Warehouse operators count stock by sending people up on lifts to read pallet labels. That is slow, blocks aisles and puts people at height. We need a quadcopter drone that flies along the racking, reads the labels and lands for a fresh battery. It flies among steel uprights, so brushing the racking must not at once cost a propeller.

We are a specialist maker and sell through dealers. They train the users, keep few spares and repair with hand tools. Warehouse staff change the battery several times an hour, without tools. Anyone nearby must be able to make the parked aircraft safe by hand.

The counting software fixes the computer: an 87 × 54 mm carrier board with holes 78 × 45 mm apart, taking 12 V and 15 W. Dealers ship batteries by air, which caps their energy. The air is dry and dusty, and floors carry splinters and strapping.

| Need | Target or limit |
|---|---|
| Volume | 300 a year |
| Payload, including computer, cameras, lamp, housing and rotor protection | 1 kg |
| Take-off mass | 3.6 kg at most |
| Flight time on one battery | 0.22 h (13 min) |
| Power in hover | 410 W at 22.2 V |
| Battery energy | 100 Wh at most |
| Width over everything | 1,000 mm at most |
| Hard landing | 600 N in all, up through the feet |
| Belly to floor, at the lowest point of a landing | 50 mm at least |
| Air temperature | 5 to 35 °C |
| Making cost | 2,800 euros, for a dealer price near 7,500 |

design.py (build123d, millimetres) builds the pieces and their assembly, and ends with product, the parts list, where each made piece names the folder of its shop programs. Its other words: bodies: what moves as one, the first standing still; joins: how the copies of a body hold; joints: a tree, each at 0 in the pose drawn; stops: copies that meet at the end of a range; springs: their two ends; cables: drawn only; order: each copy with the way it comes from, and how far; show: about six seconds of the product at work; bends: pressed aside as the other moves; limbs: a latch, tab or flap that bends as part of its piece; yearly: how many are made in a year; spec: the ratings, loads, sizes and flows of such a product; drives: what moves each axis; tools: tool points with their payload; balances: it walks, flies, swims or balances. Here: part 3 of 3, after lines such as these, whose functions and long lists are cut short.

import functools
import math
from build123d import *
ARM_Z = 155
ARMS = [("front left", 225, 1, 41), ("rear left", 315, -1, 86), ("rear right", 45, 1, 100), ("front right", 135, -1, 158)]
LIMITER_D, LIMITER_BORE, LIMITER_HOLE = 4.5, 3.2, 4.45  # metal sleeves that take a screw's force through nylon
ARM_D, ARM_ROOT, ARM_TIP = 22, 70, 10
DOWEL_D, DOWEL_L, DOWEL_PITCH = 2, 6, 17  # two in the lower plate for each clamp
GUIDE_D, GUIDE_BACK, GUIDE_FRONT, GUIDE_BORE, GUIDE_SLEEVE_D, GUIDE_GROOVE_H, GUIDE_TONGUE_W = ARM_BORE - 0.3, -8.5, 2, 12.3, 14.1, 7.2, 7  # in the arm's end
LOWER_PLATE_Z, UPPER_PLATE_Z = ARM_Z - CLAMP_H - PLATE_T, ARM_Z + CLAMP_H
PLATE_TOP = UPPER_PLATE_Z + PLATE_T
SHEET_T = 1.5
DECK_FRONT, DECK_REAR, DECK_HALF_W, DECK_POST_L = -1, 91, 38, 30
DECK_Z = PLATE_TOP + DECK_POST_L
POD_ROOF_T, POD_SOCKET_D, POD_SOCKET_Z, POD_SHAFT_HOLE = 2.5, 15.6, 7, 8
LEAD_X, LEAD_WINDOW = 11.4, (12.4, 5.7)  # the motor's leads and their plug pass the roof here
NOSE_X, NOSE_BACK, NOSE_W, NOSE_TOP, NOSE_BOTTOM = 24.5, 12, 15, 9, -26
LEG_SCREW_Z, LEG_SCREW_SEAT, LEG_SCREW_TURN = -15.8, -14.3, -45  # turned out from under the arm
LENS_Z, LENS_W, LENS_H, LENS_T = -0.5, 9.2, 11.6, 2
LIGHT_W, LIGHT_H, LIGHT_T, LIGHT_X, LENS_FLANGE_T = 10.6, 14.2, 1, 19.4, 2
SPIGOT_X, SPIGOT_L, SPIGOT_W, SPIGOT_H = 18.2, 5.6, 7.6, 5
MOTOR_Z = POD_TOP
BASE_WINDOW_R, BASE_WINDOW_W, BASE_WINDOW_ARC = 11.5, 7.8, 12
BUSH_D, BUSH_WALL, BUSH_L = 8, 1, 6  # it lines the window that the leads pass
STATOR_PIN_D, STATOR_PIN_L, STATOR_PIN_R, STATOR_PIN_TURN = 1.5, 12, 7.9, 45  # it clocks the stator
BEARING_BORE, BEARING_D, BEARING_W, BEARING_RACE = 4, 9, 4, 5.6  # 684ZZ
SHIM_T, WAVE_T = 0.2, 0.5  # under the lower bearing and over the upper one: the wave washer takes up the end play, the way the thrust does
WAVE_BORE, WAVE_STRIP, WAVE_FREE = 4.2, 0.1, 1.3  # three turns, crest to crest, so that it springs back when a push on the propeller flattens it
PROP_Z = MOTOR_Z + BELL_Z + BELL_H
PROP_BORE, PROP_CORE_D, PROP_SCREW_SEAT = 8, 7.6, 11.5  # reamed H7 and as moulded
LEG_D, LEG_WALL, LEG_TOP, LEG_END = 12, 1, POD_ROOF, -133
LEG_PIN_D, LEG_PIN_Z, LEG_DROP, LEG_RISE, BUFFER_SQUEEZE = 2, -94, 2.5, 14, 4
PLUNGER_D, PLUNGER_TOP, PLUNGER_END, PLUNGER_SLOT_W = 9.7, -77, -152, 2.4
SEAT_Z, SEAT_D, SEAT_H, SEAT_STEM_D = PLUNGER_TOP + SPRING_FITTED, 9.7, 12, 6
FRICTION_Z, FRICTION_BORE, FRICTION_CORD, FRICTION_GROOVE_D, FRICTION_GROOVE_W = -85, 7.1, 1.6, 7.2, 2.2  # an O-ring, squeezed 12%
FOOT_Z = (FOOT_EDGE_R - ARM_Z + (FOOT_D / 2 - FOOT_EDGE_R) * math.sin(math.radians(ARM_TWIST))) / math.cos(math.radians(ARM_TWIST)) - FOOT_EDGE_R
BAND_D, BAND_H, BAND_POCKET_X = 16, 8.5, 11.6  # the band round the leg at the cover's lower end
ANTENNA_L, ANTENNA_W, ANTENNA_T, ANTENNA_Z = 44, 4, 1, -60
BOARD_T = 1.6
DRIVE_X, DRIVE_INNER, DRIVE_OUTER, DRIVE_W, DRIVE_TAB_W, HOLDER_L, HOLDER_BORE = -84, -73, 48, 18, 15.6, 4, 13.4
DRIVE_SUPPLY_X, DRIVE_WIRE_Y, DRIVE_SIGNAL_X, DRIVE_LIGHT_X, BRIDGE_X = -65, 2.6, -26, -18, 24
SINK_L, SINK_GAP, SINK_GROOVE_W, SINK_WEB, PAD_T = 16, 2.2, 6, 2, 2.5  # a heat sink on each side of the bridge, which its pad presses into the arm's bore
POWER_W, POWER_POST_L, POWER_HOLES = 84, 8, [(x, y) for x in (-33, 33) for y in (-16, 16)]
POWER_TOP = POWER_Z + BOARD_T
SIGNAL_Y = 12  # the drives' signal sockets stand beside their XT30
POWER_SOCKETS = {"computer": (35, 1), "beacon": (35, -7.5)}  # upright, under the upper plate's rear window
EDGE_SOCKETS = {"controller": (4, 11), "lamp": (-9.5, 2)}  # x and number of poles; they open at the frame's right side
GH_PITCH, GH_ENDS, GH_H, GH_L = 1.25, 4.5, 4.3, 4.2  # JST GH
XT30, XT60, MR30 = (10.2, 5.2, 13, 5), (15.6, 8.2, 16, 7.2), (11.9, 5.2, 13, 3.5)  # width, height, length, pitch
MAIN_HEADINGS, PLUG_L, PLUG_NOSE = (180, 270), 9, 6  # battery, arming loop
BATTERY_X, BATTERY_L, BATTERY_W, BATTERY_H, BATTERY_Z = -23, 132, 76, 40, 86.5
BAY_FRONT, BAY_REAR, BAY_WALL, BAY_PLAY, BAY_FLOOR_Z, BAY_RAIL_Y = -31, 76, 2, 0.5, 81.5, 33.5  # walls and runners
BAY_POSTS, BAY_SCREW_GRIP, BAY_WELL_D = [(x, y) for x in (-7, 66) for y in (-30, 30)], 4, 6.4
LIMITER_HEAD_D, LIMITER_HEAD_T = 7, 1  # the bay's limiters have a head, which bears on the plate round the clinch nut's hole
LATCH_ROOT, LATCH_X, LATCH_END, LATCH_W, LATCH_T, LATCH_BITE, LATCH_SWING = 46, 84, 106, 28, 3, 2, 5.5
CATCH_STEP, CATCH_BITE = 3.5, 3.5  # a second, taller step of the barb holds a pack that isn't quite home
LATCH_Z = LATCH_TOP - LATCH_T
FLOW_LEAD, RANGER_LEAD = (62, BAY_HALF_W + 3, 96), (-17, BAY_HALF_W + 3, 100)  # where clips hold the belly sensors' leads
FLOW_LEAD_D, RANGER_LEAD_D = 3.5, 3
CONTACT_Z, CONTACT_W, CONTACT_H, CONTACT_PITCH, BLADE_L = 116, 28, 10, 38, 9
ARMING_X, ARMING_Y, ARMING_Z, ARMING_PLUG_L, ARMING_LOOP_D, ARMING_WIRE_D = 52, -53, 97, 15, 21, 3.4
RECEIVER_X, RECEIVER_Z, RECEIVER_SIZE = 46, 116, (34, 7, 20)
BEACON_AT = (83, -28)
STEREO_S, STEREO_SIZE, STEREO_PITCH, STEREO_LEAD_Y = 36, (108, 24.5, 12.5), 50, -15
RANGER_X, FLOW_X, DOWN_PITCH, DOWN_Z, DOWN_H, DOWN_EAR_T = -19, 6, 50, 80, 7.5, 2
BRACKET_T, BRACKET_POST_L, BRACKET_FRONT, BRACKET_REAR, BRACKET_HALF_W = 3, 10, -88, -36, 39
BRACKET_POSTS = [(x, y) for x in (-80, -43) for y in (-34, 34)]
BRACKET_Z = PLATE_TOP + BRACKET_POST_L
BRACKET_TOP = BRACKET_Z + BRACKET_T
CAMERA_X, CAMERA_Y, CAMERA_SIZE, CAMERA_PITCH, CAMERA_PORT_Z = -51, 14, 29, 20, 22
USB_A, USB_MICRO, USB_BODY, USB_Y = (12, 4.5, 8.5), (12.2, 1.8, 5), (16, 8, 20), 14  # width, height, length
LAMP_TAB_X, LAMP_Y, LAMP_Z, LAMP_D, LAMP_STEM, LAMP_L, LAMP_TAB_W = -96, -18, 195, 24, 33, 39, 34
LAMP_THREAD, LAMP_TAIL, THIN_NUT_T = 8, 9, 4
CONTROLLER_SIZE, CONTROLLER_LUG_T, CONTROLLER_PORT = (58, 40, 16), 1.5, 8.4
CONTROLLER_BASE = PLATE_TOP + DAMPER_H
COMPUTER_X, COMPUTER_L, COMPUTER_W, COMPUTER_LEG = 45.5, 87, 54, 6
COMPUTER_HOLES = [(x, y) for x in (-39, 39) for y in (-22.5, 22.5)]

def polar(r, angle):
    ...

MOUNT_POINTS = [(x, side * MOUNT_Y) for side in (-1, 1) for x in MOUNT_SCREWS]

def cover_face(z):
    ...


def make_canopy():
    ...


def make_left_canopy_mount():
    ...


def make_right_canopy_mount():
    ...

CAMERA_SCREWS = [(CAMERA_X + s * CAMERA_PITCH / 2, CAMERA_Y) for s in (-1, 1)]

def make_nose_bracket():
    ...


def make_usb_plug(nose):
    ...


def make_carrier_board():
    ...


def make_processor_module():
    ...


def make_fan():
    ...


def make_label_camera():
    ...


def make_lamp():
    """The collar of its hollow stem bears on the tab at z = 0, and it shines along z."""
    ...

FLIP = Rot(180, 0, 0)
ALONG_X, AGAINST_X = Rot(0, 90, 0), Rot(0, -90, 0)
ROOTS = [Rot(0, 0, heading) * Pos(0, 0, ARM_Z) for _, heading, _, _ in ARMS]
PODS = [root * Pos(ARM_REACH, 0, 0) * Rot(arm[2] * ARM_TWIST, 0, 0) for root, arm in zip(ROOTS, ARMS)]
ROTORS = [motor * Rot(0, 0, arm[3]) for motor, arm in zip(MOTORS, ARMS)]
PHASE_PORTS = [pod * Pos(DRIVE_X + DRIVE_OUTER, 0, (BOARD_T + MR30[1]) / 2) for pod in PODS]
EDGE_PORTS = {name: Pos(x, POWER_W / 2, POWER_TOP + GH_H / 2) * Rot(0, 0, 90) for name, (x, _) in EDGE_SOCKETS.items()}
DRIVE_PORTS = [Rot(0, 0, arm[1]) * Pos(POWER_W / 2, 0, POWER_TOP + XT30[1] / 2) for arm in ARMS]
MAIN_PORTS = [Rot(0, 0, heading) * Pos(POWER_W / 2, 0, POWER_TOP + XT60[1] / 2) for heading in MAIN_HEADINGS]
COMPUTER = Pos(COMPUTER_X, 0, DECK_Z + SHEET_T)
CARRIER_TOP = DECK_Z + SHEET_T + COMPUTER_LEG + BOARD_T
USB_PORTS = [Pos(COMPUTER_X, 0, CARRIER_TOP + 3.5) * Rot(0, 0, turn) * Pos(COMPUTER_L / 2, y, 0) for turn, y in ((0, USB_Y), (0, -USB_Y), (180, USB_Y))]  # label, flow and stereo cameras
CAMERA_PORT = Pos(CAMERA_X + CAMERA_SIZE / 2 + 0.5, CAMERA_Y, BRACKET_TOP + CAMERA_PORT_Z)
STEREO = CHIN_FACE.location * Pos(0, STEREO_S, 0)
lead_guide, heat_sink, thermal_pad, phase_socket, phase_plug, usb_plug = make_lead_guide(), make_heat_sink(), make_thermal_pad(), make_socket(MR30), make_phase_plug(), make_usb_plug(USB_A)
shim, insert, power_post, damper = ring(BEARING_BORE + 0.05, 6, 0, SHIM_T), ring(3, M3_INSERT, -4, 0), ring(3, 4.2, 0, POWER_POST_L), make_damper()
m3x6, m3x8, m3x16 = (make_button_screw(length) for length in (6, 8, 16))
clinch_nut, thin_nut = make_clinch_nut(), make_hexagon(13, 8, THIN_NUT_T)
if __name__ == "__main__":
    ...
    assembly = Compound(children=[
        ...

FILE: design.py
        COMPUTER * make_carrier_board(),  # Carrier board-1
        Pos(COMPUTER_X, 0, CARRIER_TOP + 4) * make_processor_module(),  # Processor module-1
        Pos(COMPUTER_X, 0, CARRIER_TOP + 24) * make_fan(),  # Fan-1
        *[Pos(COMPUTER_X + x, y, DECK_Z) * FLIP * m3x6 for x, y in COMPUTER_HOLES],  # Computer screw
        Pos(0, 0, BRACKET_Z) * make_nose_bracket(),  # Nose bracket-1
        *[Pos(x, y, BRACKET_TOP) * m3x8 for x, y in BRACKET_POSTS],  # Bracket screw
        Pos(CAMERA_X, CAMERA_Y, BRACKET_TOP) * make_label_camera(),  # Label camera-1
        *[Pos(x, y, BRACKET_Z) * FLIP * m3x8 for x, y in CAMERA_SCREWS],  # Camera screw
        CAMERA_PORT * make_usb_plug(USB_MICRO),  # Camera plug-1
        *[port * usb_plug for port in USB_PORTS],  # USB plug
        Pos(LAMP_TAB_X + BRACKET_T, LAMP_Y, LAMP_Z) * ALONG_X * thin_nut,  # Lamp nut-1
        Pos(LAMP_TAB_X, LAMP_Y, LAMP_Z) * AGAINST_X * make_lamp(),  # Lamp-1
        Location() * make_canopy(),  # Canopy-1
        Location() * make_left_canopy_mount(),  # Left canopy mount-1
        Location() * make_right_canopy_mount(),  # Right canopy mount-1
        *[Pos(x, y, PLATE_TOP) * FLIP * insert for x, y in MOUNT_POINTS],  # Canopy insert
        *[Pos(x, y, UPPER_PLATE_Z) * FLIP * m3x6 for x, y in MOUNT_POINTS],  # Canopy screw
    ])


# ---------------------------------------------------------------- product

X, Y, Z, NX, NY, NZ = (1, 0, 0), (0, 1, 0), (0, 0, 1), (-1, 0, 0), (0, -1, 0), (0, 0, -1)
NUMBERS = (1, 2, 3, 4)
WORLD = Location()


def point(place, at):
    return list((place * Pos(*at)).position)


def way(place, direction):
    return list(((place * Pos(*direction)).position - place.position).normalized())


def copies(name, count, k=1):
    """The k-th set of so many copies."""
    return [f"{name}-{count * (k - 1) + i + 1}" for i in range(count)]


def propeller_of(k):
    return f"{'Anticlockwise' if ARMS[k - 1][2] > 0 else 'Clockwise'} propeller-{(k + 1) // 2}"


def bell_of(k):
    return f"{'Bell' if ARMS[k - 1][2] > 0 else 'Clockwise bell'}-{(k + 1) // 2}"


def made(name, material, finish, **more):
    return {name: {"folder": name.lower().replace(" ", "_"), "material": material, "finish": finish, **more}}


def tapped(points, depth, direction=Z, d=3, pitch=0.5, male=False):
    return [{"male": male, "d": d, "pitch": pitch, "from": list(Vector(p)), "to": list(Vector(p) + Vector(direction) * depth)} for p in points]


def unit(what, material, finish, grams, **more):
    return {"bought": what, "material": material, "finish": finish, "grams": grams, **more}


BLACK, ANODISED, NYLON = "#1b1b1e plastic", "black anodised", "PA6-GF30"
MOTOR = "frameless outrunner motor 3510, 350 rpm/V, 22.2 V 350 W"
COMPUTER_UNIT = "GPU computer with carrier, heat sink, fan and radio, 12 V 15 W"
RECEIVER_UNIT = "radio receiver 2.4 GHz 5 V 0.5 W"
# The M3 screws are plain and are set with liquid thread locker, which takes no torque to run in. Those that bear on metal or on a limiter are drawn up to 0.9 N m (1,500 N),
# those through the plastic ears of sensors and battery contact to 0.3 N m.
SCREWS = {
    "ISO7380 M3x6": ["Power board screw", "Post screw", "Contact screw", "Chin screw", "Stereo screw", "Sensor screw", "Deck screw", "Computer screw", "Canopy screw"],
    "ISO7380 M3x8": ["Plate screw", "Bay screw", "Bracket screw", "Camera screw", "Motor screw"], "ISO7380 M3x16": ["Propeller screw"], "ISO4762 M3x22": ["Clamp screw"],
    "TAPPING 2.9x16": ["Pod screw"], "TAPPING 2.9x9.5": ["Guard screw"], "TAPPING 2.2x13": ["Leg screw"],
}
SPRING_PINS = {"Leg pin": (LEG_PIN_D, BAND_D, 0.3), "Seat pin": (LEG_PIN_D, LEG_D, 0.2), "Clamp dowel": (DOWEL_D, DOWEL_L, 0.1), "Stator pin": (STATOR_PIN_D, STATOR_PIN_L, 0.1)}  # diameter, length, grams
LIMITERS = {"Motor limiter": (POD_ROOF_T, 0.05), "Propeller limiter": (PROP_SCREW_SEAT, 0.25)}  # length, grams

pieces = {
    **made("Lower plate", "aluminium 6061-T6", ANODISED), **made("Upper plate", "aluminium 6061-T6", ANODISED), **made("Deck", "aluminium 5052-H32", ANODISED),
    **made("Lower clamp", "aluminium 7075-T6", ANODISED), **made("Upper clamp", "aluminium 7075-T6", ANODISED),
    **made("Arm", "aluminium 6061-T6", ANODISED), **made("Leg", "aluminium 6061-T6", ANODISED),
    **made("Pod top", NYLON, BLACK), **made("Pod bottom", NYLON, BLACK), **made("Guard", NYLON, BLACK), **made("Antenna cover", NYLON, BLACK),
    **made("Anticlockwise propeller", NYLON, "#303034 plastic"), **made("Clockwise propeller", NYLON, "#303034 plastic"),
    **made("Lens", "PC", "#8a5cff translucent"), **made("Foot", "rubber NR", "black rubber"),
    **made("Drive holder", "silicone", "black rubber"), **made("Arm grommet", "silicone", "black rubber", folder="drive_holder"), **made("Lead bush", "silicone", "black rubber"),
    **made("Motor base", "aluminium 6061-T6", ANODISED), **made("Bell", "aluminium 6061-T6", ANODISED), **made("Clockwise bell", "aluminium 6061-T6", ANODISED),
    **made("Shaft", "stainless steel 420", "stainless steel"), **made("Heat sink", "aluminium 6063-T6", "aluminium"), **made("Lead guide", "PA12", BLACK), **made("Leg buffer", "rubber NBR", "black rubber"),
    **made("Spring seat", "acetal (POM)", BLACK), **made("Plunger", "acetal (POM)", BLACK), **made("Leg spring", "stainless steel 304", "stainless steel"),
    **made("Light board", "FR4", "green"), **made("Drive board", "FR4", "green"), **made("Power board", "FR4", "green"),
    **made("Battery bay", "PA12", BLACK), **made("Chin", "aluminium 5052-H32", ANODISED), **made("Nose bracket", "aluminium 5052-H32", ANODISED),
    **made("Canopy", "ABS", "white plastic"), **made("Left canopy mount", "PA12", BLACK), **made("Right canopy mount", "PA12", BLACK),
    "Stator": unit(MOTOR, "steel", "grey steel", 33), "Winding": unit(MOTOR, "copper", "copper", 18), "Magnet ring": unit(MOTOR, "steel", "blackened steel", 29),
    "Bearing outer ring": {"bought": "BEARING 684"}, "Bearing inner ring": {"bought": "BEARING 684"}, "Clip": {"bought": "DIN6799 3.2"},
    "Shim": unit("shim washer 4 x 6 x 0.2", "brass", "brass", 0.03),
    "Wave washer": unit(f"wave spring washer {WAVE_BORE} x {BEARING_RACE}, three turns of {WAVE_STRIP} strip with 2.5 waves each, {WAVE_FREE} free, 4.3 N at {WAVE_T}", "spring steel", "blackened steel", 0.03),
    "Friction ring": {"bought": f"ORING {FRICTION_BORE}x{FRICTION_CORD}", "material": "rubber NBR"},
    "Thermal pad": unit("self-adhesive thermal gap pad 16 x 16 x 2.5, 3 W/m K", "silicone", "#7f93b0 rubber", 1.7),
    **{name: unit(f"knurled compression limiter {LIMITER_D} x {LIMITER_BORE} x {length}", "aluminium", "aluminium", grams) for name, (length, grams) in LIMITERS.items()},
    "Bay limiter": unit(f"knurled compression limiter {LIMITER_D} x {LIMITER_BORE} x {BAY_SCREW_GRIP} with head {LIMITER_HEAD_D} x {LIMITER_HEAD_T}", "aluminium", "aluminium", 0.15),
    "Arm pin": unit("half-length grooved pin DIN 1472 3 x 6", "stainless steel", "stainless steel", 0.3),
    **{name: unit(f"slotted spring pin ISO 8752 {d} x {length}", "stainless steel", "blackened steel", grams) for name, (d, length, grams) in SPRING_PINS.items()},
    "Bay insert": {"bought": "INSERT M3x4"}, "Canopy insert": {"bought": "INSERT M3x4"},
    "Lamp nut": {"bought": "ISO4035 M8x0.75", "finish": "blackened steel"}, "Beacon nut": {"bought": "ISO4035 M8x0.75"},  # set with thread locker
    "Power board post": {"bought": "STANDOFF M3x8"}, "Bay nut": {"bought": "CLINCH M3"},
    "Deck post": unit("hexagon spacer M3 x 30, tapped at both ends", "aluminium", "aluminium", 1.6, threads=tapped([(0, 0, 0)], 10) + tapped([(0, 0, DECK_POST_L)], 10, NZ)),
    "Bracket post": unit("hexagon spacer M3 x 10, tapped through", "aluminium", "aluminium", 0.5, threads=tapped([(0, 0, 0)], BRACKET_POST_L)),
    "Damper": unit("silicone damper ball 10 x 8 for 5 mm holes, 0.6 N/mm", "silicone", "dark grey rubber", 0.3),
    "Battery": unit("lithium-polymer battery 6S 22.2 V 4.5 Ah 60 A in a keyed hard case, with protection board, thermistor, presence contact and power button", "ABS", "#26262a plastic", 600),
    "Battery contact": unit("blade battery connector 2 poles 60 A, with a short presence blade on minus", "PA6", BLACK, 9),
    "Drive socket": unit("XT30PW socket 30 A", "PA6", "yellow plastic", 1.5), "Drive plug": unit("XT30 plug 30 A", "PA6", "yellow plastic", 1),
    "Main socket": unit("XT60PW socket 60 A", "PA6", "yellow plastic", 4), "Main plug": unit("XT60 plug 60 A", "PA6", "yellow plastic", 3.5),
    "Arming socket": unit("XT60 socket 60 A", "PA6", BLACK, 4), "Arming plug": unit("XT60 shorting plug 60 A with pull loop", "PA6", "yellow plastic", 6),
    "Phase socket": unit("MR30PW socket, 3 poles 30 A", "PA6", "yellow plastic", 1.6), "Phase plug": unit("MR30 plug, 3 poles 30 A", "PA6", "yellow plastic", 1.2),
    **{f"{name.capitalize()} {half}": unit(f"JST GH {half}, {poles} poles", "PA6", "white plastic", round(0.04 * poles, 2)) for name, (_, poles) in EDGE_SOCKETS.items() for half in ("socket", "plug")},
    "USB plug": unit("USB 3 type A plug", "PVC", BLACK, 4), "Camera plug": unit("USB 3 micro-B plug", "PVC", BLACK, 3),
    "Flight controller": unit("flight controller with gyroscopes, 400 Hz, 5 V 2.5 W", "ABS", "#3a3c44 plastic", 45),
    "Carrier board": unit(COMPUTER_UNIT, "FR4", "dark green plastic", 50, threads=tapped([(x, y, 0) for x, y in COMPUTER_HOLES], COMPUTER_LEG)),
    "Processor module": unit(COMPUTER_UNIT, "aluminium", "#666680 paint", 135), "Fan": unit(COMPUTER_UNIT, "PBT", BLACK, 14),
    "Label camera": unit("USB machine-vision camera with 16 mm C-mount lens, 5 V 3 W", "aluminium", ANODISED, 65, threads=tapped([(s * CAMERA_PITCH / 2, 0, 0) for s in (-1, 1)], 6)),
    "Stereo camera": unit("USB stereo tracking camera 5 V 1.5 W", "aluminium", "#2b2b30 paint", 55, threads=tapped([(s * STEREO_PITCH / 2, 0, 0) for s in (-1, 1)], 6)),
    "Rangefinder": unit("laser rangefinder 5 V 0.7 W", "ABS", BLACK, 16),
    "Flow camera": unit("USB optical-flow camera 5 V 1 W", "ABS", BLACK, 22),
    "Lamp": unit("LED spot lamp 12 V 6 W with heat sink and steel stem M8 x 0.75", "aluminium", "aluminium", 40, threads=tapped([(0, 0, 0)], LAMP_TAIL, NZ, LAMP_THREAD, 0.75, True)),
    "Receiver": unit(RECEIVER_UNIT, "ABS", BLACK, 10), "Link light": unit(RECEIVER_UNIT, "PC", "red plastic", 0.1),
    "Beacon": unit("blue LED indicator M8 x 0.75, 5 V 0.2 W", "PC", "#2a6cff plastic", 3, threads=tapped([(0, 0, 0)], 10, Z, 8, 0.75, True)),
    "Antenna": unit("self-adhesive strip antenna 2.4 GHz", "FR4", "dark green plastic", 1),
    **{name: {"bought": size, "finish": "blackened steel"} for size, names in SCREWS.items() for name in names},
}

bodies, joins, joints, stops, springs, drives = {"frame": ["Lower plate-1"], "battery": ["Battery-1"]}, [], [], [], [], []

for k, (name, _, sense, _), pod in zip(NUMBERS, ARMS, PODS):
    rotor, damper_name = f"{name} rotor", f"{name} leg"
    bodies[rotor] = [bell_of(k), propeller_of(k)] + [f"{n}-{k}" for n in ("Magnet ring", "Shaft", "Shim", "Wave washer", "Clip")]
    bodies[rotor] += copies("Bearing inner ring", 2, k) + copies("Propeller screw", 2, k) + copies("Propeller limiter", 2, k)
    bodies[damper_name] = [f"{n}-{k}" for n in ("Plunger", "Foot", "Leg buffer", "Friction ring")]
    joints += [{"name": rotor, "type": "hinge", "on": "frame", "moves": rotor, "at": point(pod, (0, 0, PROP_Z)), "axis": way(pod, (0, 0, sense))},
               {"name": damper_name, "type": "slide", "on": "frame", "moves": damper_name, "at": point(pod, (0, 0, LEG_PIN_Z)), "axis": way(pod, Z), "range": [-LEG_DROP, LEG_RISE], "lifted": True}]
    stops += [{"joint": damper_name, "at": -LEG_DROP, "between": [f"Plunger-{k}", f"Leg pin-{k}"]}, {"joint": damper_name, "at": LEG_RISE, "between": [f"Foot-{k}", f"Leg-{k}"]}]
    springs += [{"copy": f"Leg spring-{k}", "from": [damper_name, point(pod, (0, 0, PLUNGER_TOP))], "to": ["frame", point(pod, (0, 0, SEAT_Z))]}]
    drives += [{"joint": rotor, "by": [f"Stator-{k}", f"Magnet ring-{k}"], "rated": 0.2, "peak": 0.35, "speed": 42000, "brake": False}]  # 7,000 rpm on a full battery; 0.027 N m an ampere; hover takes 0.16
    joins += [[f"{a}-{k}", f"{b}-{k}", how] for a, b, how in (
        ("Stator", "Motor base", "glue"), ("Stator pin", "Motor base", "press"), ("Lead bush", "Motor base", "press"), ("Clip", "Shaft", "snap"), ("Pod top", "Arm", "clamp"), ("Pod bottom", "Arm", "clamp"),
        ("Drive holder", "Arm", "press"), ("Drive board", "Drive holder", "press"), ("Phase socket", "Drive board", "solder"), ("Leg buffer", "Plunger", "press"),
        ("Leg pin", "Leg", "press"), ("Seat pin", "Leg", "press"), ("Foot", "Plunger", "snap"), ("Antenna", "Antenna cover", "glue"), ("Arm grommet", "Arm", "press"))]
    joins += [[ring_name, f"Motor base-{k}", "press"] for ring_name in copies("Bearing outer ring", 2, k)]
    joins += [[f"Magnet ring-{k}", bell_of(k), "glue"], [f"Shaft-{k}", bell_of(k), "press"], [f"Bay limiter-{k}", "Battery bay-1", "press"]]
    joins += [[limiter, f"Pod top-{k}", "press"] for limiter in copies("Motor limiter", 4, k)] + [[limiter, propeller_of(k), "press"] for limiter in copies("Propeller limiter", 2, k)]
    joins += [[pad, other, "glue"] for pad, sink in zip(copies("Thermal pad", 2, k), copies("Heat sink", 2, k)) for other in (sink, f"Drive board-{k}")]
    joins += [[dowel, "Lower plate-1", "press"] for dowel in copies("Clamp dowel", 4, k)] + [[f"Damper-{k}", other, "snap"] for other in ("Upper plate-1", "Flight controller-1")]
    joins += [[clamp, f"Arm-{k}", "clamp"] for clamp in copies("Lower clamp", 2, k) + copies("Upper clamp", 2, k)]
    joins += [[f"Arm pin-{k}", copies("Lower clamp", 2, k)[sense < 0], "press"]]
    joins += [[f"{name}-{k}", "Lower plate-1", "press"] for name in ("Power board post", "Bay nut")]
MOUNTS = ["Left canopy mount-1", "Right canopy mount-1"]
POWER_BOARD_SOCKETS = copies("Drive socket", 4) + copies("Main socket", 2) + ["Controller socket-1", "Lamp socket-1"]
joins += [[socket, "Power board-1", "solder"] for socket in POWER_BOARD_SOCKETS]
joins += [[plug, "Carrier board-1", "press"] for plug in copies("USB plug", 3)] + [["Camera plug-1", "Label camera-1", "press"]]
for kind, count in (("Drive", 4), ("Phase", 4), ("Main", 2), ("Arming", 1), ("Controller", 1), ("Lamp", 1)):  # plugs hold by their sprung contacts and pull out by hand
    joins += [[plug, socket, "press"] for plug, socket in zip(copies(f"{kind} plug", count), copies(f"{kind} socket", count))]
for host, inserts in (("Battery bay-1", copies("Bay insert", 10)), *[(mount, copies("Canopy insert", 2, k)) for k, mount in enumerate(MOUNTS, 1)]):
    joins += [[insert_name, host, "press"] for insert_name in inserts]  # knurled, and melted in with a hot tip
joins += [[mount, "Canopy-1", "glue"] for mount in MOUNTS] + [["Arming socket-1", "Battery bay-1", "glue"]]
joins += [["Receiver-1", "Battery bay-1", "glue"]]  # foam tape
joints += [{"name": "battery", "type": "slide", "on": "frame", "moves": "battery", "at": [BATTERY_X, 0, CONTACT_Z], "axis": X, "range": [0, 110], "comes_out": True,
            "after": {"latch": LATCH_SWING}, "holds_by": ["Battery bay-1", "Battery-1"]}]
stops += [{"joint": "battery", "at": 0, "between": ["Battery-1", "Battery bay-1"]}]


def put(names, direction=None, travel=20, place=WORLD):
    names = [names] if isinstance(names, str) else names
    return {"put": names, "from": way(place, direction), "travel": travel} if direction else {"put": names}


def arm_steps(k, pod):
    one, two, four = (lambda name: f"{name}-{k}"), (lambda name: copies(name, 2, k)), (lambda name: copies(name, 4, k))
    step = functools.partial(put, place=pod)
    bearings = list(zip(two("Bearing outer ring"), two("Bearing inner ring")))
    return [
        {"group": f"rotor {k}", "steps": [put(bell_of(k)), step(one("Shaft"), Z, 40), step(one("Magnet ring"), NZ, 30), step(one("Wave washer"), NZ, 30)]},
        {"group": f"pod top {k}", "steps": [put(one("Pod top")), step(four("Motor limiter"), Z)]},
        {"group": f"motor {k}", "steps": [
            put(one("Motor base")), step(one("Stator pin"), NZ), step(one("Lead bush"), NZ), step(list(bearings[0]), NZ), step(list(bearings[1]), Z), step([one("Stator"), one("Winding")], Z),
            step(f"@rotor {k}", Z, 35), step(one("Shim"), NZ), put(one("Clip"), NX, 25, ROTORS[k - 1]), step(f"@pod top {k}", NZ), step(four("Motor screw"), NZ, 30)]},
        {"group": f"drive {k}", "steps": [
            put(one("Drive board")), step(one("Phase socket"), Z), step(one("Drive holder"), NX),
            *[step(two(name)[i], side) for i, side in enumerate((Z, NZ)) for name in ("Thermal pad", "Heat sink")], step(one("Phase plug"), X)]},
        {"group": f"plunger {k}", "steps": [put(one("Plunger")), step(one("Friction ring"), Z), step(one("Leg buffer"), Z)]},
        {"group": f"cover {k}", "steps": [put(one("Antenna cover")), step(one("Antenna"), NX)]},
        {"group": f"light {k}", "steps": [put(one("Light board")), step(one("Lens"), X, 10)]},
        # cover and pin set the leg's height and turn in the pod's lower half before its screw goes in
        {"group": f"leg {k}", "steps": [
            put(one("Leg")), step(one("Spring seat"), Z, 80), step(one("Seat pin"), Y), step(one("Pod bottom"), Z, 45), step(f"@cover {k}", NZ, 50), step(one("Leg spring"), NZ, 100),
            step(f"@plunger {k}", NZ, 75), step(one("Leg pin"), Y), step(one("Leg screw"), (*polar(-1, LEG_SCREW_TURN), 0)), step(one("Foot"), NZ, 30), step(f"@light {k}", Z, 25)]},
        # the motor is plugged to its drive on the bench; drive, lead guide and motor then slide on from the arm's end, one behind the other on those leads
        # the leg lines up pod and arm before the pod's screws clamp them
        {"group": f"arm {k}", "steps": [
            put(one("Arm")), step(one("Arm grommet"), NX), step(f"@drive {k}", X, 175), step(one("Lead guide"), X, 25), step(f"@motor {k}", X, 40), step(f"@leg {k}", NZ, 40),
            step(two("Pod screw"), NZ, 35), step(one("Guard"), X, 45), step(four("Guard screw"), NZ, 20)]},
        {"group": f"propeller {k}", "steps": [put(propeller_of(k)), step(two("Propeller limiter"), NZ)]},
    ]


def root_steps(k):
    """One arm at a time: a gripper holds each upper clamp, and the arm under it, down on its dowelled seat until that clamp's two screws are in."""
    steps = [put(f"@arm {k}", Z, 40)]
    for clamp in (2 * k - 1, 2 * k):
        steps += [put(f"Upper clamp-{clamp}", Z), put(copies("Clamp screw", 2, clamp), NZ, 30)]
    return steps + [put(f"Drive plug-{k}", X, 8, DRIVE_PORTS[k - 1])]


BAY_INSERTS, CHIN_OUT = copies("Bay insert", 10), way(STEREO, Z)
order = [
    *[step for k, pod in zip(NUMBERS, PODS) for step in arm_steps(k, pod)],
    {"group": "bay", "steps": [
        put("Battery bay-1"), put(copies("Bay limiter", 4), Z), put(BAY_INSERTS[:4], NZ), put(BAY_INSERTS[4:6], NY), put(BAY_INSERTS[6:8], Y), put(BAY_INSERTS[8:], NX), put("Battery contact-1", NX, 25), put(copies("Contact screw", 2), NX),
        put("Rangefinder-1", NZ), put("Flow camera-1", NZ), put(copies("Sensor screw", 4), NZ), put("Arming socket-1", X), put(["Receiver-1", "Link light-1"], NY)]},
    {"group": "chin", "steps": [put("Chin-1"), put("Stereo camera-1", CHIN_OUT), put(copies("Stereo screw", 2), NZ, 20, STEREO)]},
    {"group": "power board", "steps": [put("Power board-1"), put(POWER_BOARD_SOCKETS, Z)]},
    {"group": "upper plate", "steps": [
        put("Upper plate-1"), put(copies("Damper", 4), Z), put("Flight controller-1", Z),
        put(copies("Deck post", 4) + copies("Bracket post", 4), Z), put(copies("Post screw", 8), NZ)]},
    {"group": "computer", "steps": [put(["Carrier board-1", "Processor module-1", "Fan-1"]), put("Deck-1", NZ), put(copies("Computer screw", 4), NZ)]},
    {"group": "nose", "steps": [put("Nose bracket-1"), put("Lamp-1", NX), put("Lamp nut-1", X, 8), put("Label camera-1", Z), put(copies("Camera screw", 2), NZ)]},
    {"group": "left mount", "steps": [put("Left canopy mount-1"), put(copies("Canopy insert", 2, 1), NZ)]},
    {"group": "right mount", "steps": [put("Right canopy mount-1"), put(copies("Canopy insert", 2, 2), NZ)]},
    {"group": "canopy", "steps": [put("Canopy-1"), put("@left mount", NZ, 70), put("@right mount", NZ, 70)]},
    put("Lower plate-1"), put(copies("Power board post", 4), NZ), put(copies("Bay nut", 4), Z), put(copies("Clamp dowel", 16), Z), put("Beacon-1", NZ), put("Beacon nut-1", Z),
    put("@power board", Z), put(copies("Power board screw", 4), Z), put(copies("Lower clamp", 8), Z), put(copies("Arm pin", 4), Z),
    *[step for k in NUMBERS for step in root_steps(k)],
    put("@bay", NZ, 30), put(copies("Bay screw", 4), NZ, 65),
    *[put(f"Main plug-{k}", X, 8, port) for k, port in zip(NUMBERS, MAIN_PORTS)],
    put("@chin", NX, 60), put(copies("Chin screw", 2, 1), NY), put(copies("Chin screw", 2, 2), Y), put("@upper plate", Z), put(copies("Plate screw", 16), Z),
    put("@computer", Z), put(copies("Deck screw", 4), Z), put("@nose", Z), put(copies("Bracket screw", 4), Z),
    put(["Controller plug-1", "Lamp plug-1"], Y, 20), put("Camera plug-1", X, 8), put(copies("USB plug", 2), X, 12), put("USB plug-3", NX, 12),
    {"put": ["@canopy"], "turn": {"at": [-150, 0, 165], "axis": Y, "angle": -25}, "path": [[-30, 0, 0], [0, 0, 150]]},  # nose down, its mouth passes over the lamp, then the tail swings down
    put(copies("Canopy screw", 4), NZ),
    *[step for k, pod in zip(NUMBERS, PODS) for step in (put(f"@propeller {k}", Z, 20, pod), put(copies("Propeller screw", 2, k), Z, 20, pod))],
    put("Battery-1", X, 130), put("Arming plug-1", X, 10),
]


def lead(d, finish, *through, place=WORLD):
    return {"d": d, "finish": finish + " rubber", "through": [["frame", point(p[2] if len(p) > 2 else place, p[0]), way(p[2] if len(p) > 2 else place, p[1])] for p in through]}


# Rails
#   Battery, 22.2 V, 60 A peak, protected in the pack: blade contact, 12 AWG pair, XT60 and current shunt on the power board. Every XT connector has plus on its + pole.
#   Drive rail, 22.2 V, 17 A in hover, 52 A peak: through the arming plug, which cuts all four drives, and a 20 A fuse for each, to four XT30.
#   12 V, 3 A converter, behind a 4 A fuse and the suppressor: computer with its fan (15 W), lamp (6 W, switched by the flight controller).
#   5 V, 3 A converter, behind the same 4 A fuse: flight controller, which reads the battery's volts and amperes and feeds receiver and rangefinder; beacon.
# Loads
#   Each motor (13 A peak, no brake, no encoder): its drive board (20 A) in the arm, by three 18 AWG phase leads and an MR30 plug; the board has an 18 AWG pair and a signal lead
#   from the power board, and makes its own 12 V and 3.3 V. Its shunt holds the motor to 13 A, and a thermistor at the bridge derates it.
#   Each pod light: a pair from its drive board, which switches it, behind a 50 mA resettable fuse. Label, stereo and flow cameras: USB from the computer.
#   Antennas, each on a coaxial lead: the left pair to the receiver, the right pair to the computer's radio. Flight controller to computer: serial lead with heartbeat.
# The other small plugs at the leads' ends, and the ties that hold the leads to posts and clamps about every 60 mm, are left out
cables = []
for k, (_, _, sense, _), root, pod, port, phases in zip(NUMBERS, ARMS, ROOTS, PODS, DRIVE_PORTS, PHASE_PORTS):
    inner, outer, top, groove = DRIVE_X + DRIVE_INNER, DRIVE_X + DRIVE_OUTER, BOARD_T / 2, GUIDE_SLEEVE_D / 2 + 1.15
    sink_ends, sink_z = [DRIVE_X + BRIDGE_X + side * (SINK_L / 2 + 2) for side in (-1, 1)], -top - SINK_GAP - SINK_WEB - 1
    for side, colour in ((-1, "red"), (1, "black")):  # the pair crosses over in the arm
        y = -side * DRIVE_WIRE_Y
        cables.append(lead(2.3, colour, ((PLUG_L, side * XT30[3] / 2, 0), X, port), ((ARM_ROOT + 12, -y, 2), X, root), ((ARM_ROOT + 50, 0, 3.2 + 1.5 * side), (1, 0.1 * y, 0), root), ((inner - 10, y, 2.4), X),
                           ((inner + 2, y, 2.4), X), ((DRIVE_X + DRIVE_SUPPLY_X, y, top + 0.6), (1, 0, -0.4)), place=pod))
    cables.append(lead(1.6, "white", ((POWER_W / 2 - 1, sense * SIGNAL_Y, POWER_TOP + 1.5 - ARM_Z), X, root), ((ARM_ROOT - 1, sense * 2.5, -4), X, root), ((ARM_ROOT + 50, 3, -4), X, root),
                       ((inner - 10, 0, -3), X), ((DRIVE_X + DRIVE_SIGNAL_X - 12, 0, -3), X), ((DRIVE_X + DRIVE_SIGNAL_X - 2, 0, -2.4), X), place=pod))
    for pole, side, z in ((-1, -1, 0), (0, 1, 1.2), (1, 1, -1.2)):  # past the leg in the guide's grooves, up in front of the arm's end, and through the bush
        x, y, _ = Vector(BASE_WINDOW_R, 0) + polar(1.4, 120 * pole)
        cables.append(lead(2.3, "black", ((PLUG_L, pole * MR30[3], 0), X, phases), ((GUIDE_BACK - 1, side * groove, z), X), ((GUIDE_FRONT, side * groove, z), X),
                           ((ARM_TIP, side * 4.6 + pole, z + 3), (1, -0.7 * side, 1)), ((LEAD_X + 1, 2.4 * pole, ARM_D / 2), Z), ((x, y, MOTOR_Z), Z), ((x, y, MOTOR_Z + BUSH_L + 1), Z), place=pod))
    cables.append(lead(1.2, "white", ((DRIVE_X + DRIVE_LIGHT_X + 2, 0, -2.4), X), *[((x, 1.5, sink_z), X) for x in sink_ends], ((outer, 3, -5), (1, 0.2, 0.1)), ((GUIDE_BACK - 1, groove - 0.4, -2.9), X),
                       ((GUIDE_FRONT, groove - 0.4, -2.9), X), ((LIGHT_X - 4, 0, LENS_Z), X), ((LIGHT_X, 0, LENS_Z), X), place=pod))
    antenna_top = ANTENNA_Z + ANTENNA_L / 2
    coax = [((cover_face(antenna_top) - 3.2, 0, antenna_top - 2), Z), ((SPIGOT_X - 1.2, 0, NOSE_BOTTOM - 2), Z), ((SPIGOT_X - 1.2, 0, -14), Z), ((ARM_TIP, -5.4, -3.5), (-1, -0.5, 0.3)),
            ((GUIDE_FRONT, -groove, -2), NX), ((GUIDE_BACK - 1, -groove, -2), NX), ((outer, -3, -5), (-1, 0.2, -0.1)), *[((x, -1.5, sink_z), NX) for x in reversed(sink_ends)],
            ((inner - 3, -1.5, -5.2), NX), ((ARM_ROOT + 50, -5, -3), NX, root), ((ARM_ROOT - 1, -4.8, -2.4), NX, root)]
    ends = {1: [((-34, -52, 150), (1, -0.3, -0.3), WORLD), ((-12, -54, 134), (1, 0, -0.6), WORLD), ((RECEIVER_X - 17, -44, 110), X, WORLD)],
            2: [((38, -52, 150), (-1, -0.2, -0.3), WORLD), ((22, -53, 136), NZ, WORLD), ((RECEIVER_X - 17, -44, 115), X, WORLD)],
            3: [((42, 40, 158), (-0.6, -1, 0.5), WORLD), ((42, 16, 174), Z, WORLD), ((46, 14, CARRIER_TOP - BOARD_T), Z, WORLD)],
            4: [((-34, 46, 158), (1, 0, 0.2), WORLD), ((14, 36, 163), (1, -0.3, 0), WORLD), ((48, 8, 174), Z, WORLD), ((50, 8, CARRIER_TOP - BOARD_T), Z, WORLD)]}
    cables.append(lead(1.2, "black", *coax, *ends[k], place=pod))
PORT_Z, PLUG_END, CONTROLLER_Z = POWER_TOP + XT60[1] / 2, POWER_W / 2 + PLUG_L, CONTROLLER_BASE + CONTROLLER_SIZE[2] / 2
for side, colour in ((1, "red"), (-1, "black")):
    y = side * XT60[3] / 2
    cables.append(lead(3.8, colour, ((BAY_FRONT - 7, y, CONTACT_Z), NX), ((-51, y, CONTACT_Z + 1), NX), ((-69, y, 135), Z), ((-PLUG_END, y, PORT_Z), X)))
    cables.append(lead(3.8, "black", ((y, -PLUG_END, PORT_Z), NY), ((y, -PLUG_END - 18, PORT_Z - 18), NZ), ((12 + y, -62 - y, 108 + y), (0.7, 0.45, -0.6)), ((ARMING_X - XT60[2], ARMING_Y - y, ARMING_Z), X)))
SOCKET_TOP = {name: (x, y, POWER_TOP + 4) for name, (x, y) in POWER_SOCKETS.items()}
USB_END = (USB_BODY[2], 0, 0)
cables += [
    lead(3, "white", ((GH_L, 0, 0), X, EDGE_PORTS["controller"]), ((4, 60, UPPER_PLATE_Z), Z), ((-CONTROLLER_PORT / 2, 42, CONTROLLER_Z), NY), ((-CONTROLLER_PORT / 2, 19.5, CONTROLLER_Z), NY)),
    lead(3, "red", (SOCKET_TOP["computer"], Z), ((37, -4, 175), Z), ((COMPUTER_X - 5, -10, CARRIER_TOP - BOARD_T - 3), Z)),
    lead(2, "white", ((29, 5, CONTROLLER_Z), X), ((COMPUTER_X - 5, 10, CONTROLLER_Z + 11), Z), ((COMPUTER_X - 5, 10, CARRIER_TOP - BOARD_T - 3), Z)),
    lead(3, "black", (USB_END, X, CAMERA_PORT), ((16, 37, CARRIER_TOP), X), ((USB_BODY[2], 23, 0), X, USB_PORTS[0]), ((USB_BODY[2] + 11.5, 11.5, 0), NY, USB_PORTS[0]), (USB_END, NX, USB_PORTS[0])),
    lead(3, "black", ((-STEREO_LEAD_Y, 0, 0), NZ, STEREO), ((-58, STEREO_LEAD_Y, 135), Z), ((-54, -12, BRACKET_Z), Z), ((-30, -USB_Y, CARRIER_TOP + 3.5), X), (USB_END, NX, USB_PORTS[2])),
    lead(2, "yellow", ((LAMP_TAB_X + LAMP_TAIL, LAMP_Y, LAMP_Z), X), ((-62, -21, LAMP_Z + 1), X), ((-50, -21, BRACKET_Z - 2), NZ), ((-42, -20, UPPER_PLATE_Z - 2), (0.6, 0, -1)), ((-30, 0, 164), (0.3, 1, 0)),
         ((-24, 48, 165), Y), ((-15, 61, 159), (1, 0, -0.6)), ((GH_L, 0, 0), NX, EDGE_PORTS["lamp"])),
    lead(FLOW_LEAD_D, "#6a4fd0", (USB_END, X, USB_PORTS[1]), ((136, 4, 196), (0.4, 0.7, -1)), ((146, 42, 135), NZ), ((124, 47, 100), NX),
         ((FLOW_LEAD[0] + 5, *FLOW_LEAD[1:]), NX), ((FLOW_LEAD[0] - 5, *FLOW_LEAD[1:]), NX), ((44, 44, 84), (-0.3, -0.1, -1)), ((36, 32, DOWN_Z - 4), (-0.4, -0.9, 0)), ((FLOW_X + 13, 14, DOWN_Z - 4), NX)),
    lead(RANGER_LEAD_D, "black", ((RANGER_X - 6, 21, DOWN_Z - 5), Y), ((-23, 34, DOWN_Z - 5), (0.3, 1, 0)), ((*RANGER_LEAD[:2], 88), Z), ((*RANGER_LEAD[:2], 108), Z), ((-16, 50, 141), Z),
         ((-17, 36, 170), (0, -0.3, 1)), ((-1.5 * CONTROLLER_PORT, 19.5, CONTROLLER_Z), NY)),
    lead(3, "white", ((RECEIVER_X - 17, -44, 122), NX), ((16, -50, 136), Z), ((14, -50, 152), Z), ((-4, -38, 163), (-1, 0.4, 0.2)), ((-14, -31, 175), Z), ((-1.5 * CONTROLLER_PORT, -19.5, CONTROLLER_Z), Y)),
    lead(2, "black", ((*BEACON_AT, LOWER_PLATE_Z + 10), Z), ((70, -24, 163), NX), ((46, -10, 164), NX), (SOCKET_TOP["beacon"], NZ)),
]


def pose(turns, legs):
    return {**{f"{arm[0]} rotor": 360 * turns for arm in ARMS}, **{f"{arm[0]} leg": legs for arm in ARMS}}


product = {
    "name": "Stock-counting quadcopter",
    "yearly": 300,
    "pieces": pieces,
    "bodies": bodies,
    "joins": joins,
    "joints": joints,
    "stops": stops,
    "springs": springs,
    "bends": [[f"Leg buffer-{k}", f"Spring seat-{k}"] for k in NUMBERS],
    "drives": drives,
    "limbs": [{"name": "latch", "of": "Battery bay-1", "box": [[LATCH_ROOT, -LATCH_W / 2 - 0.5, LATCH_Z - 2], [LATCH_END + 1, LATCH_W / 2 + 0.5, BATTERY_Z + CATCH_BITE + 1]],
               "at": [LATCH_ROOT, 0, LATCH_Z + LATCH_T / 2], "axis": Y, "range": [0, LATCH_SWING]}],
    "tools": [{"on": "Deck-1", "at": [COMPUTER_X, 0, DECK_Z + SHEET_T], "payload_kg": 1}],
    "balances": True,
    "cables": cables,
    "order": order,
    "show": [
        {"light": True, "seconds": 0.6},
        {"move": pose(2, 0), "seconds": 1},
        {"move": pose(6, -LEG_DROP), "seconds": 1.2, "steady": True},
        {"move": pose(14, -LEG_DROP), "seconds": 2, "steady": True},
        {"move": pose(17, LEG_RISE), "seconds": 1, "steady": True},
        {"move": pose(18, 0), "seconds": 0.8},
    ],
    "spec": {"grams": 3250, "size": [890, 890, 275], "volts": 22.2, "watts": 410, "run_hours": 0.22,
             "loads": [{"on": "Foot-1", "newtons": 150, "way": Z, "at": point(PODS[0], (0, 0, FOOT_Z))}]},  # each leg's share of a hard landing of 600 N
}
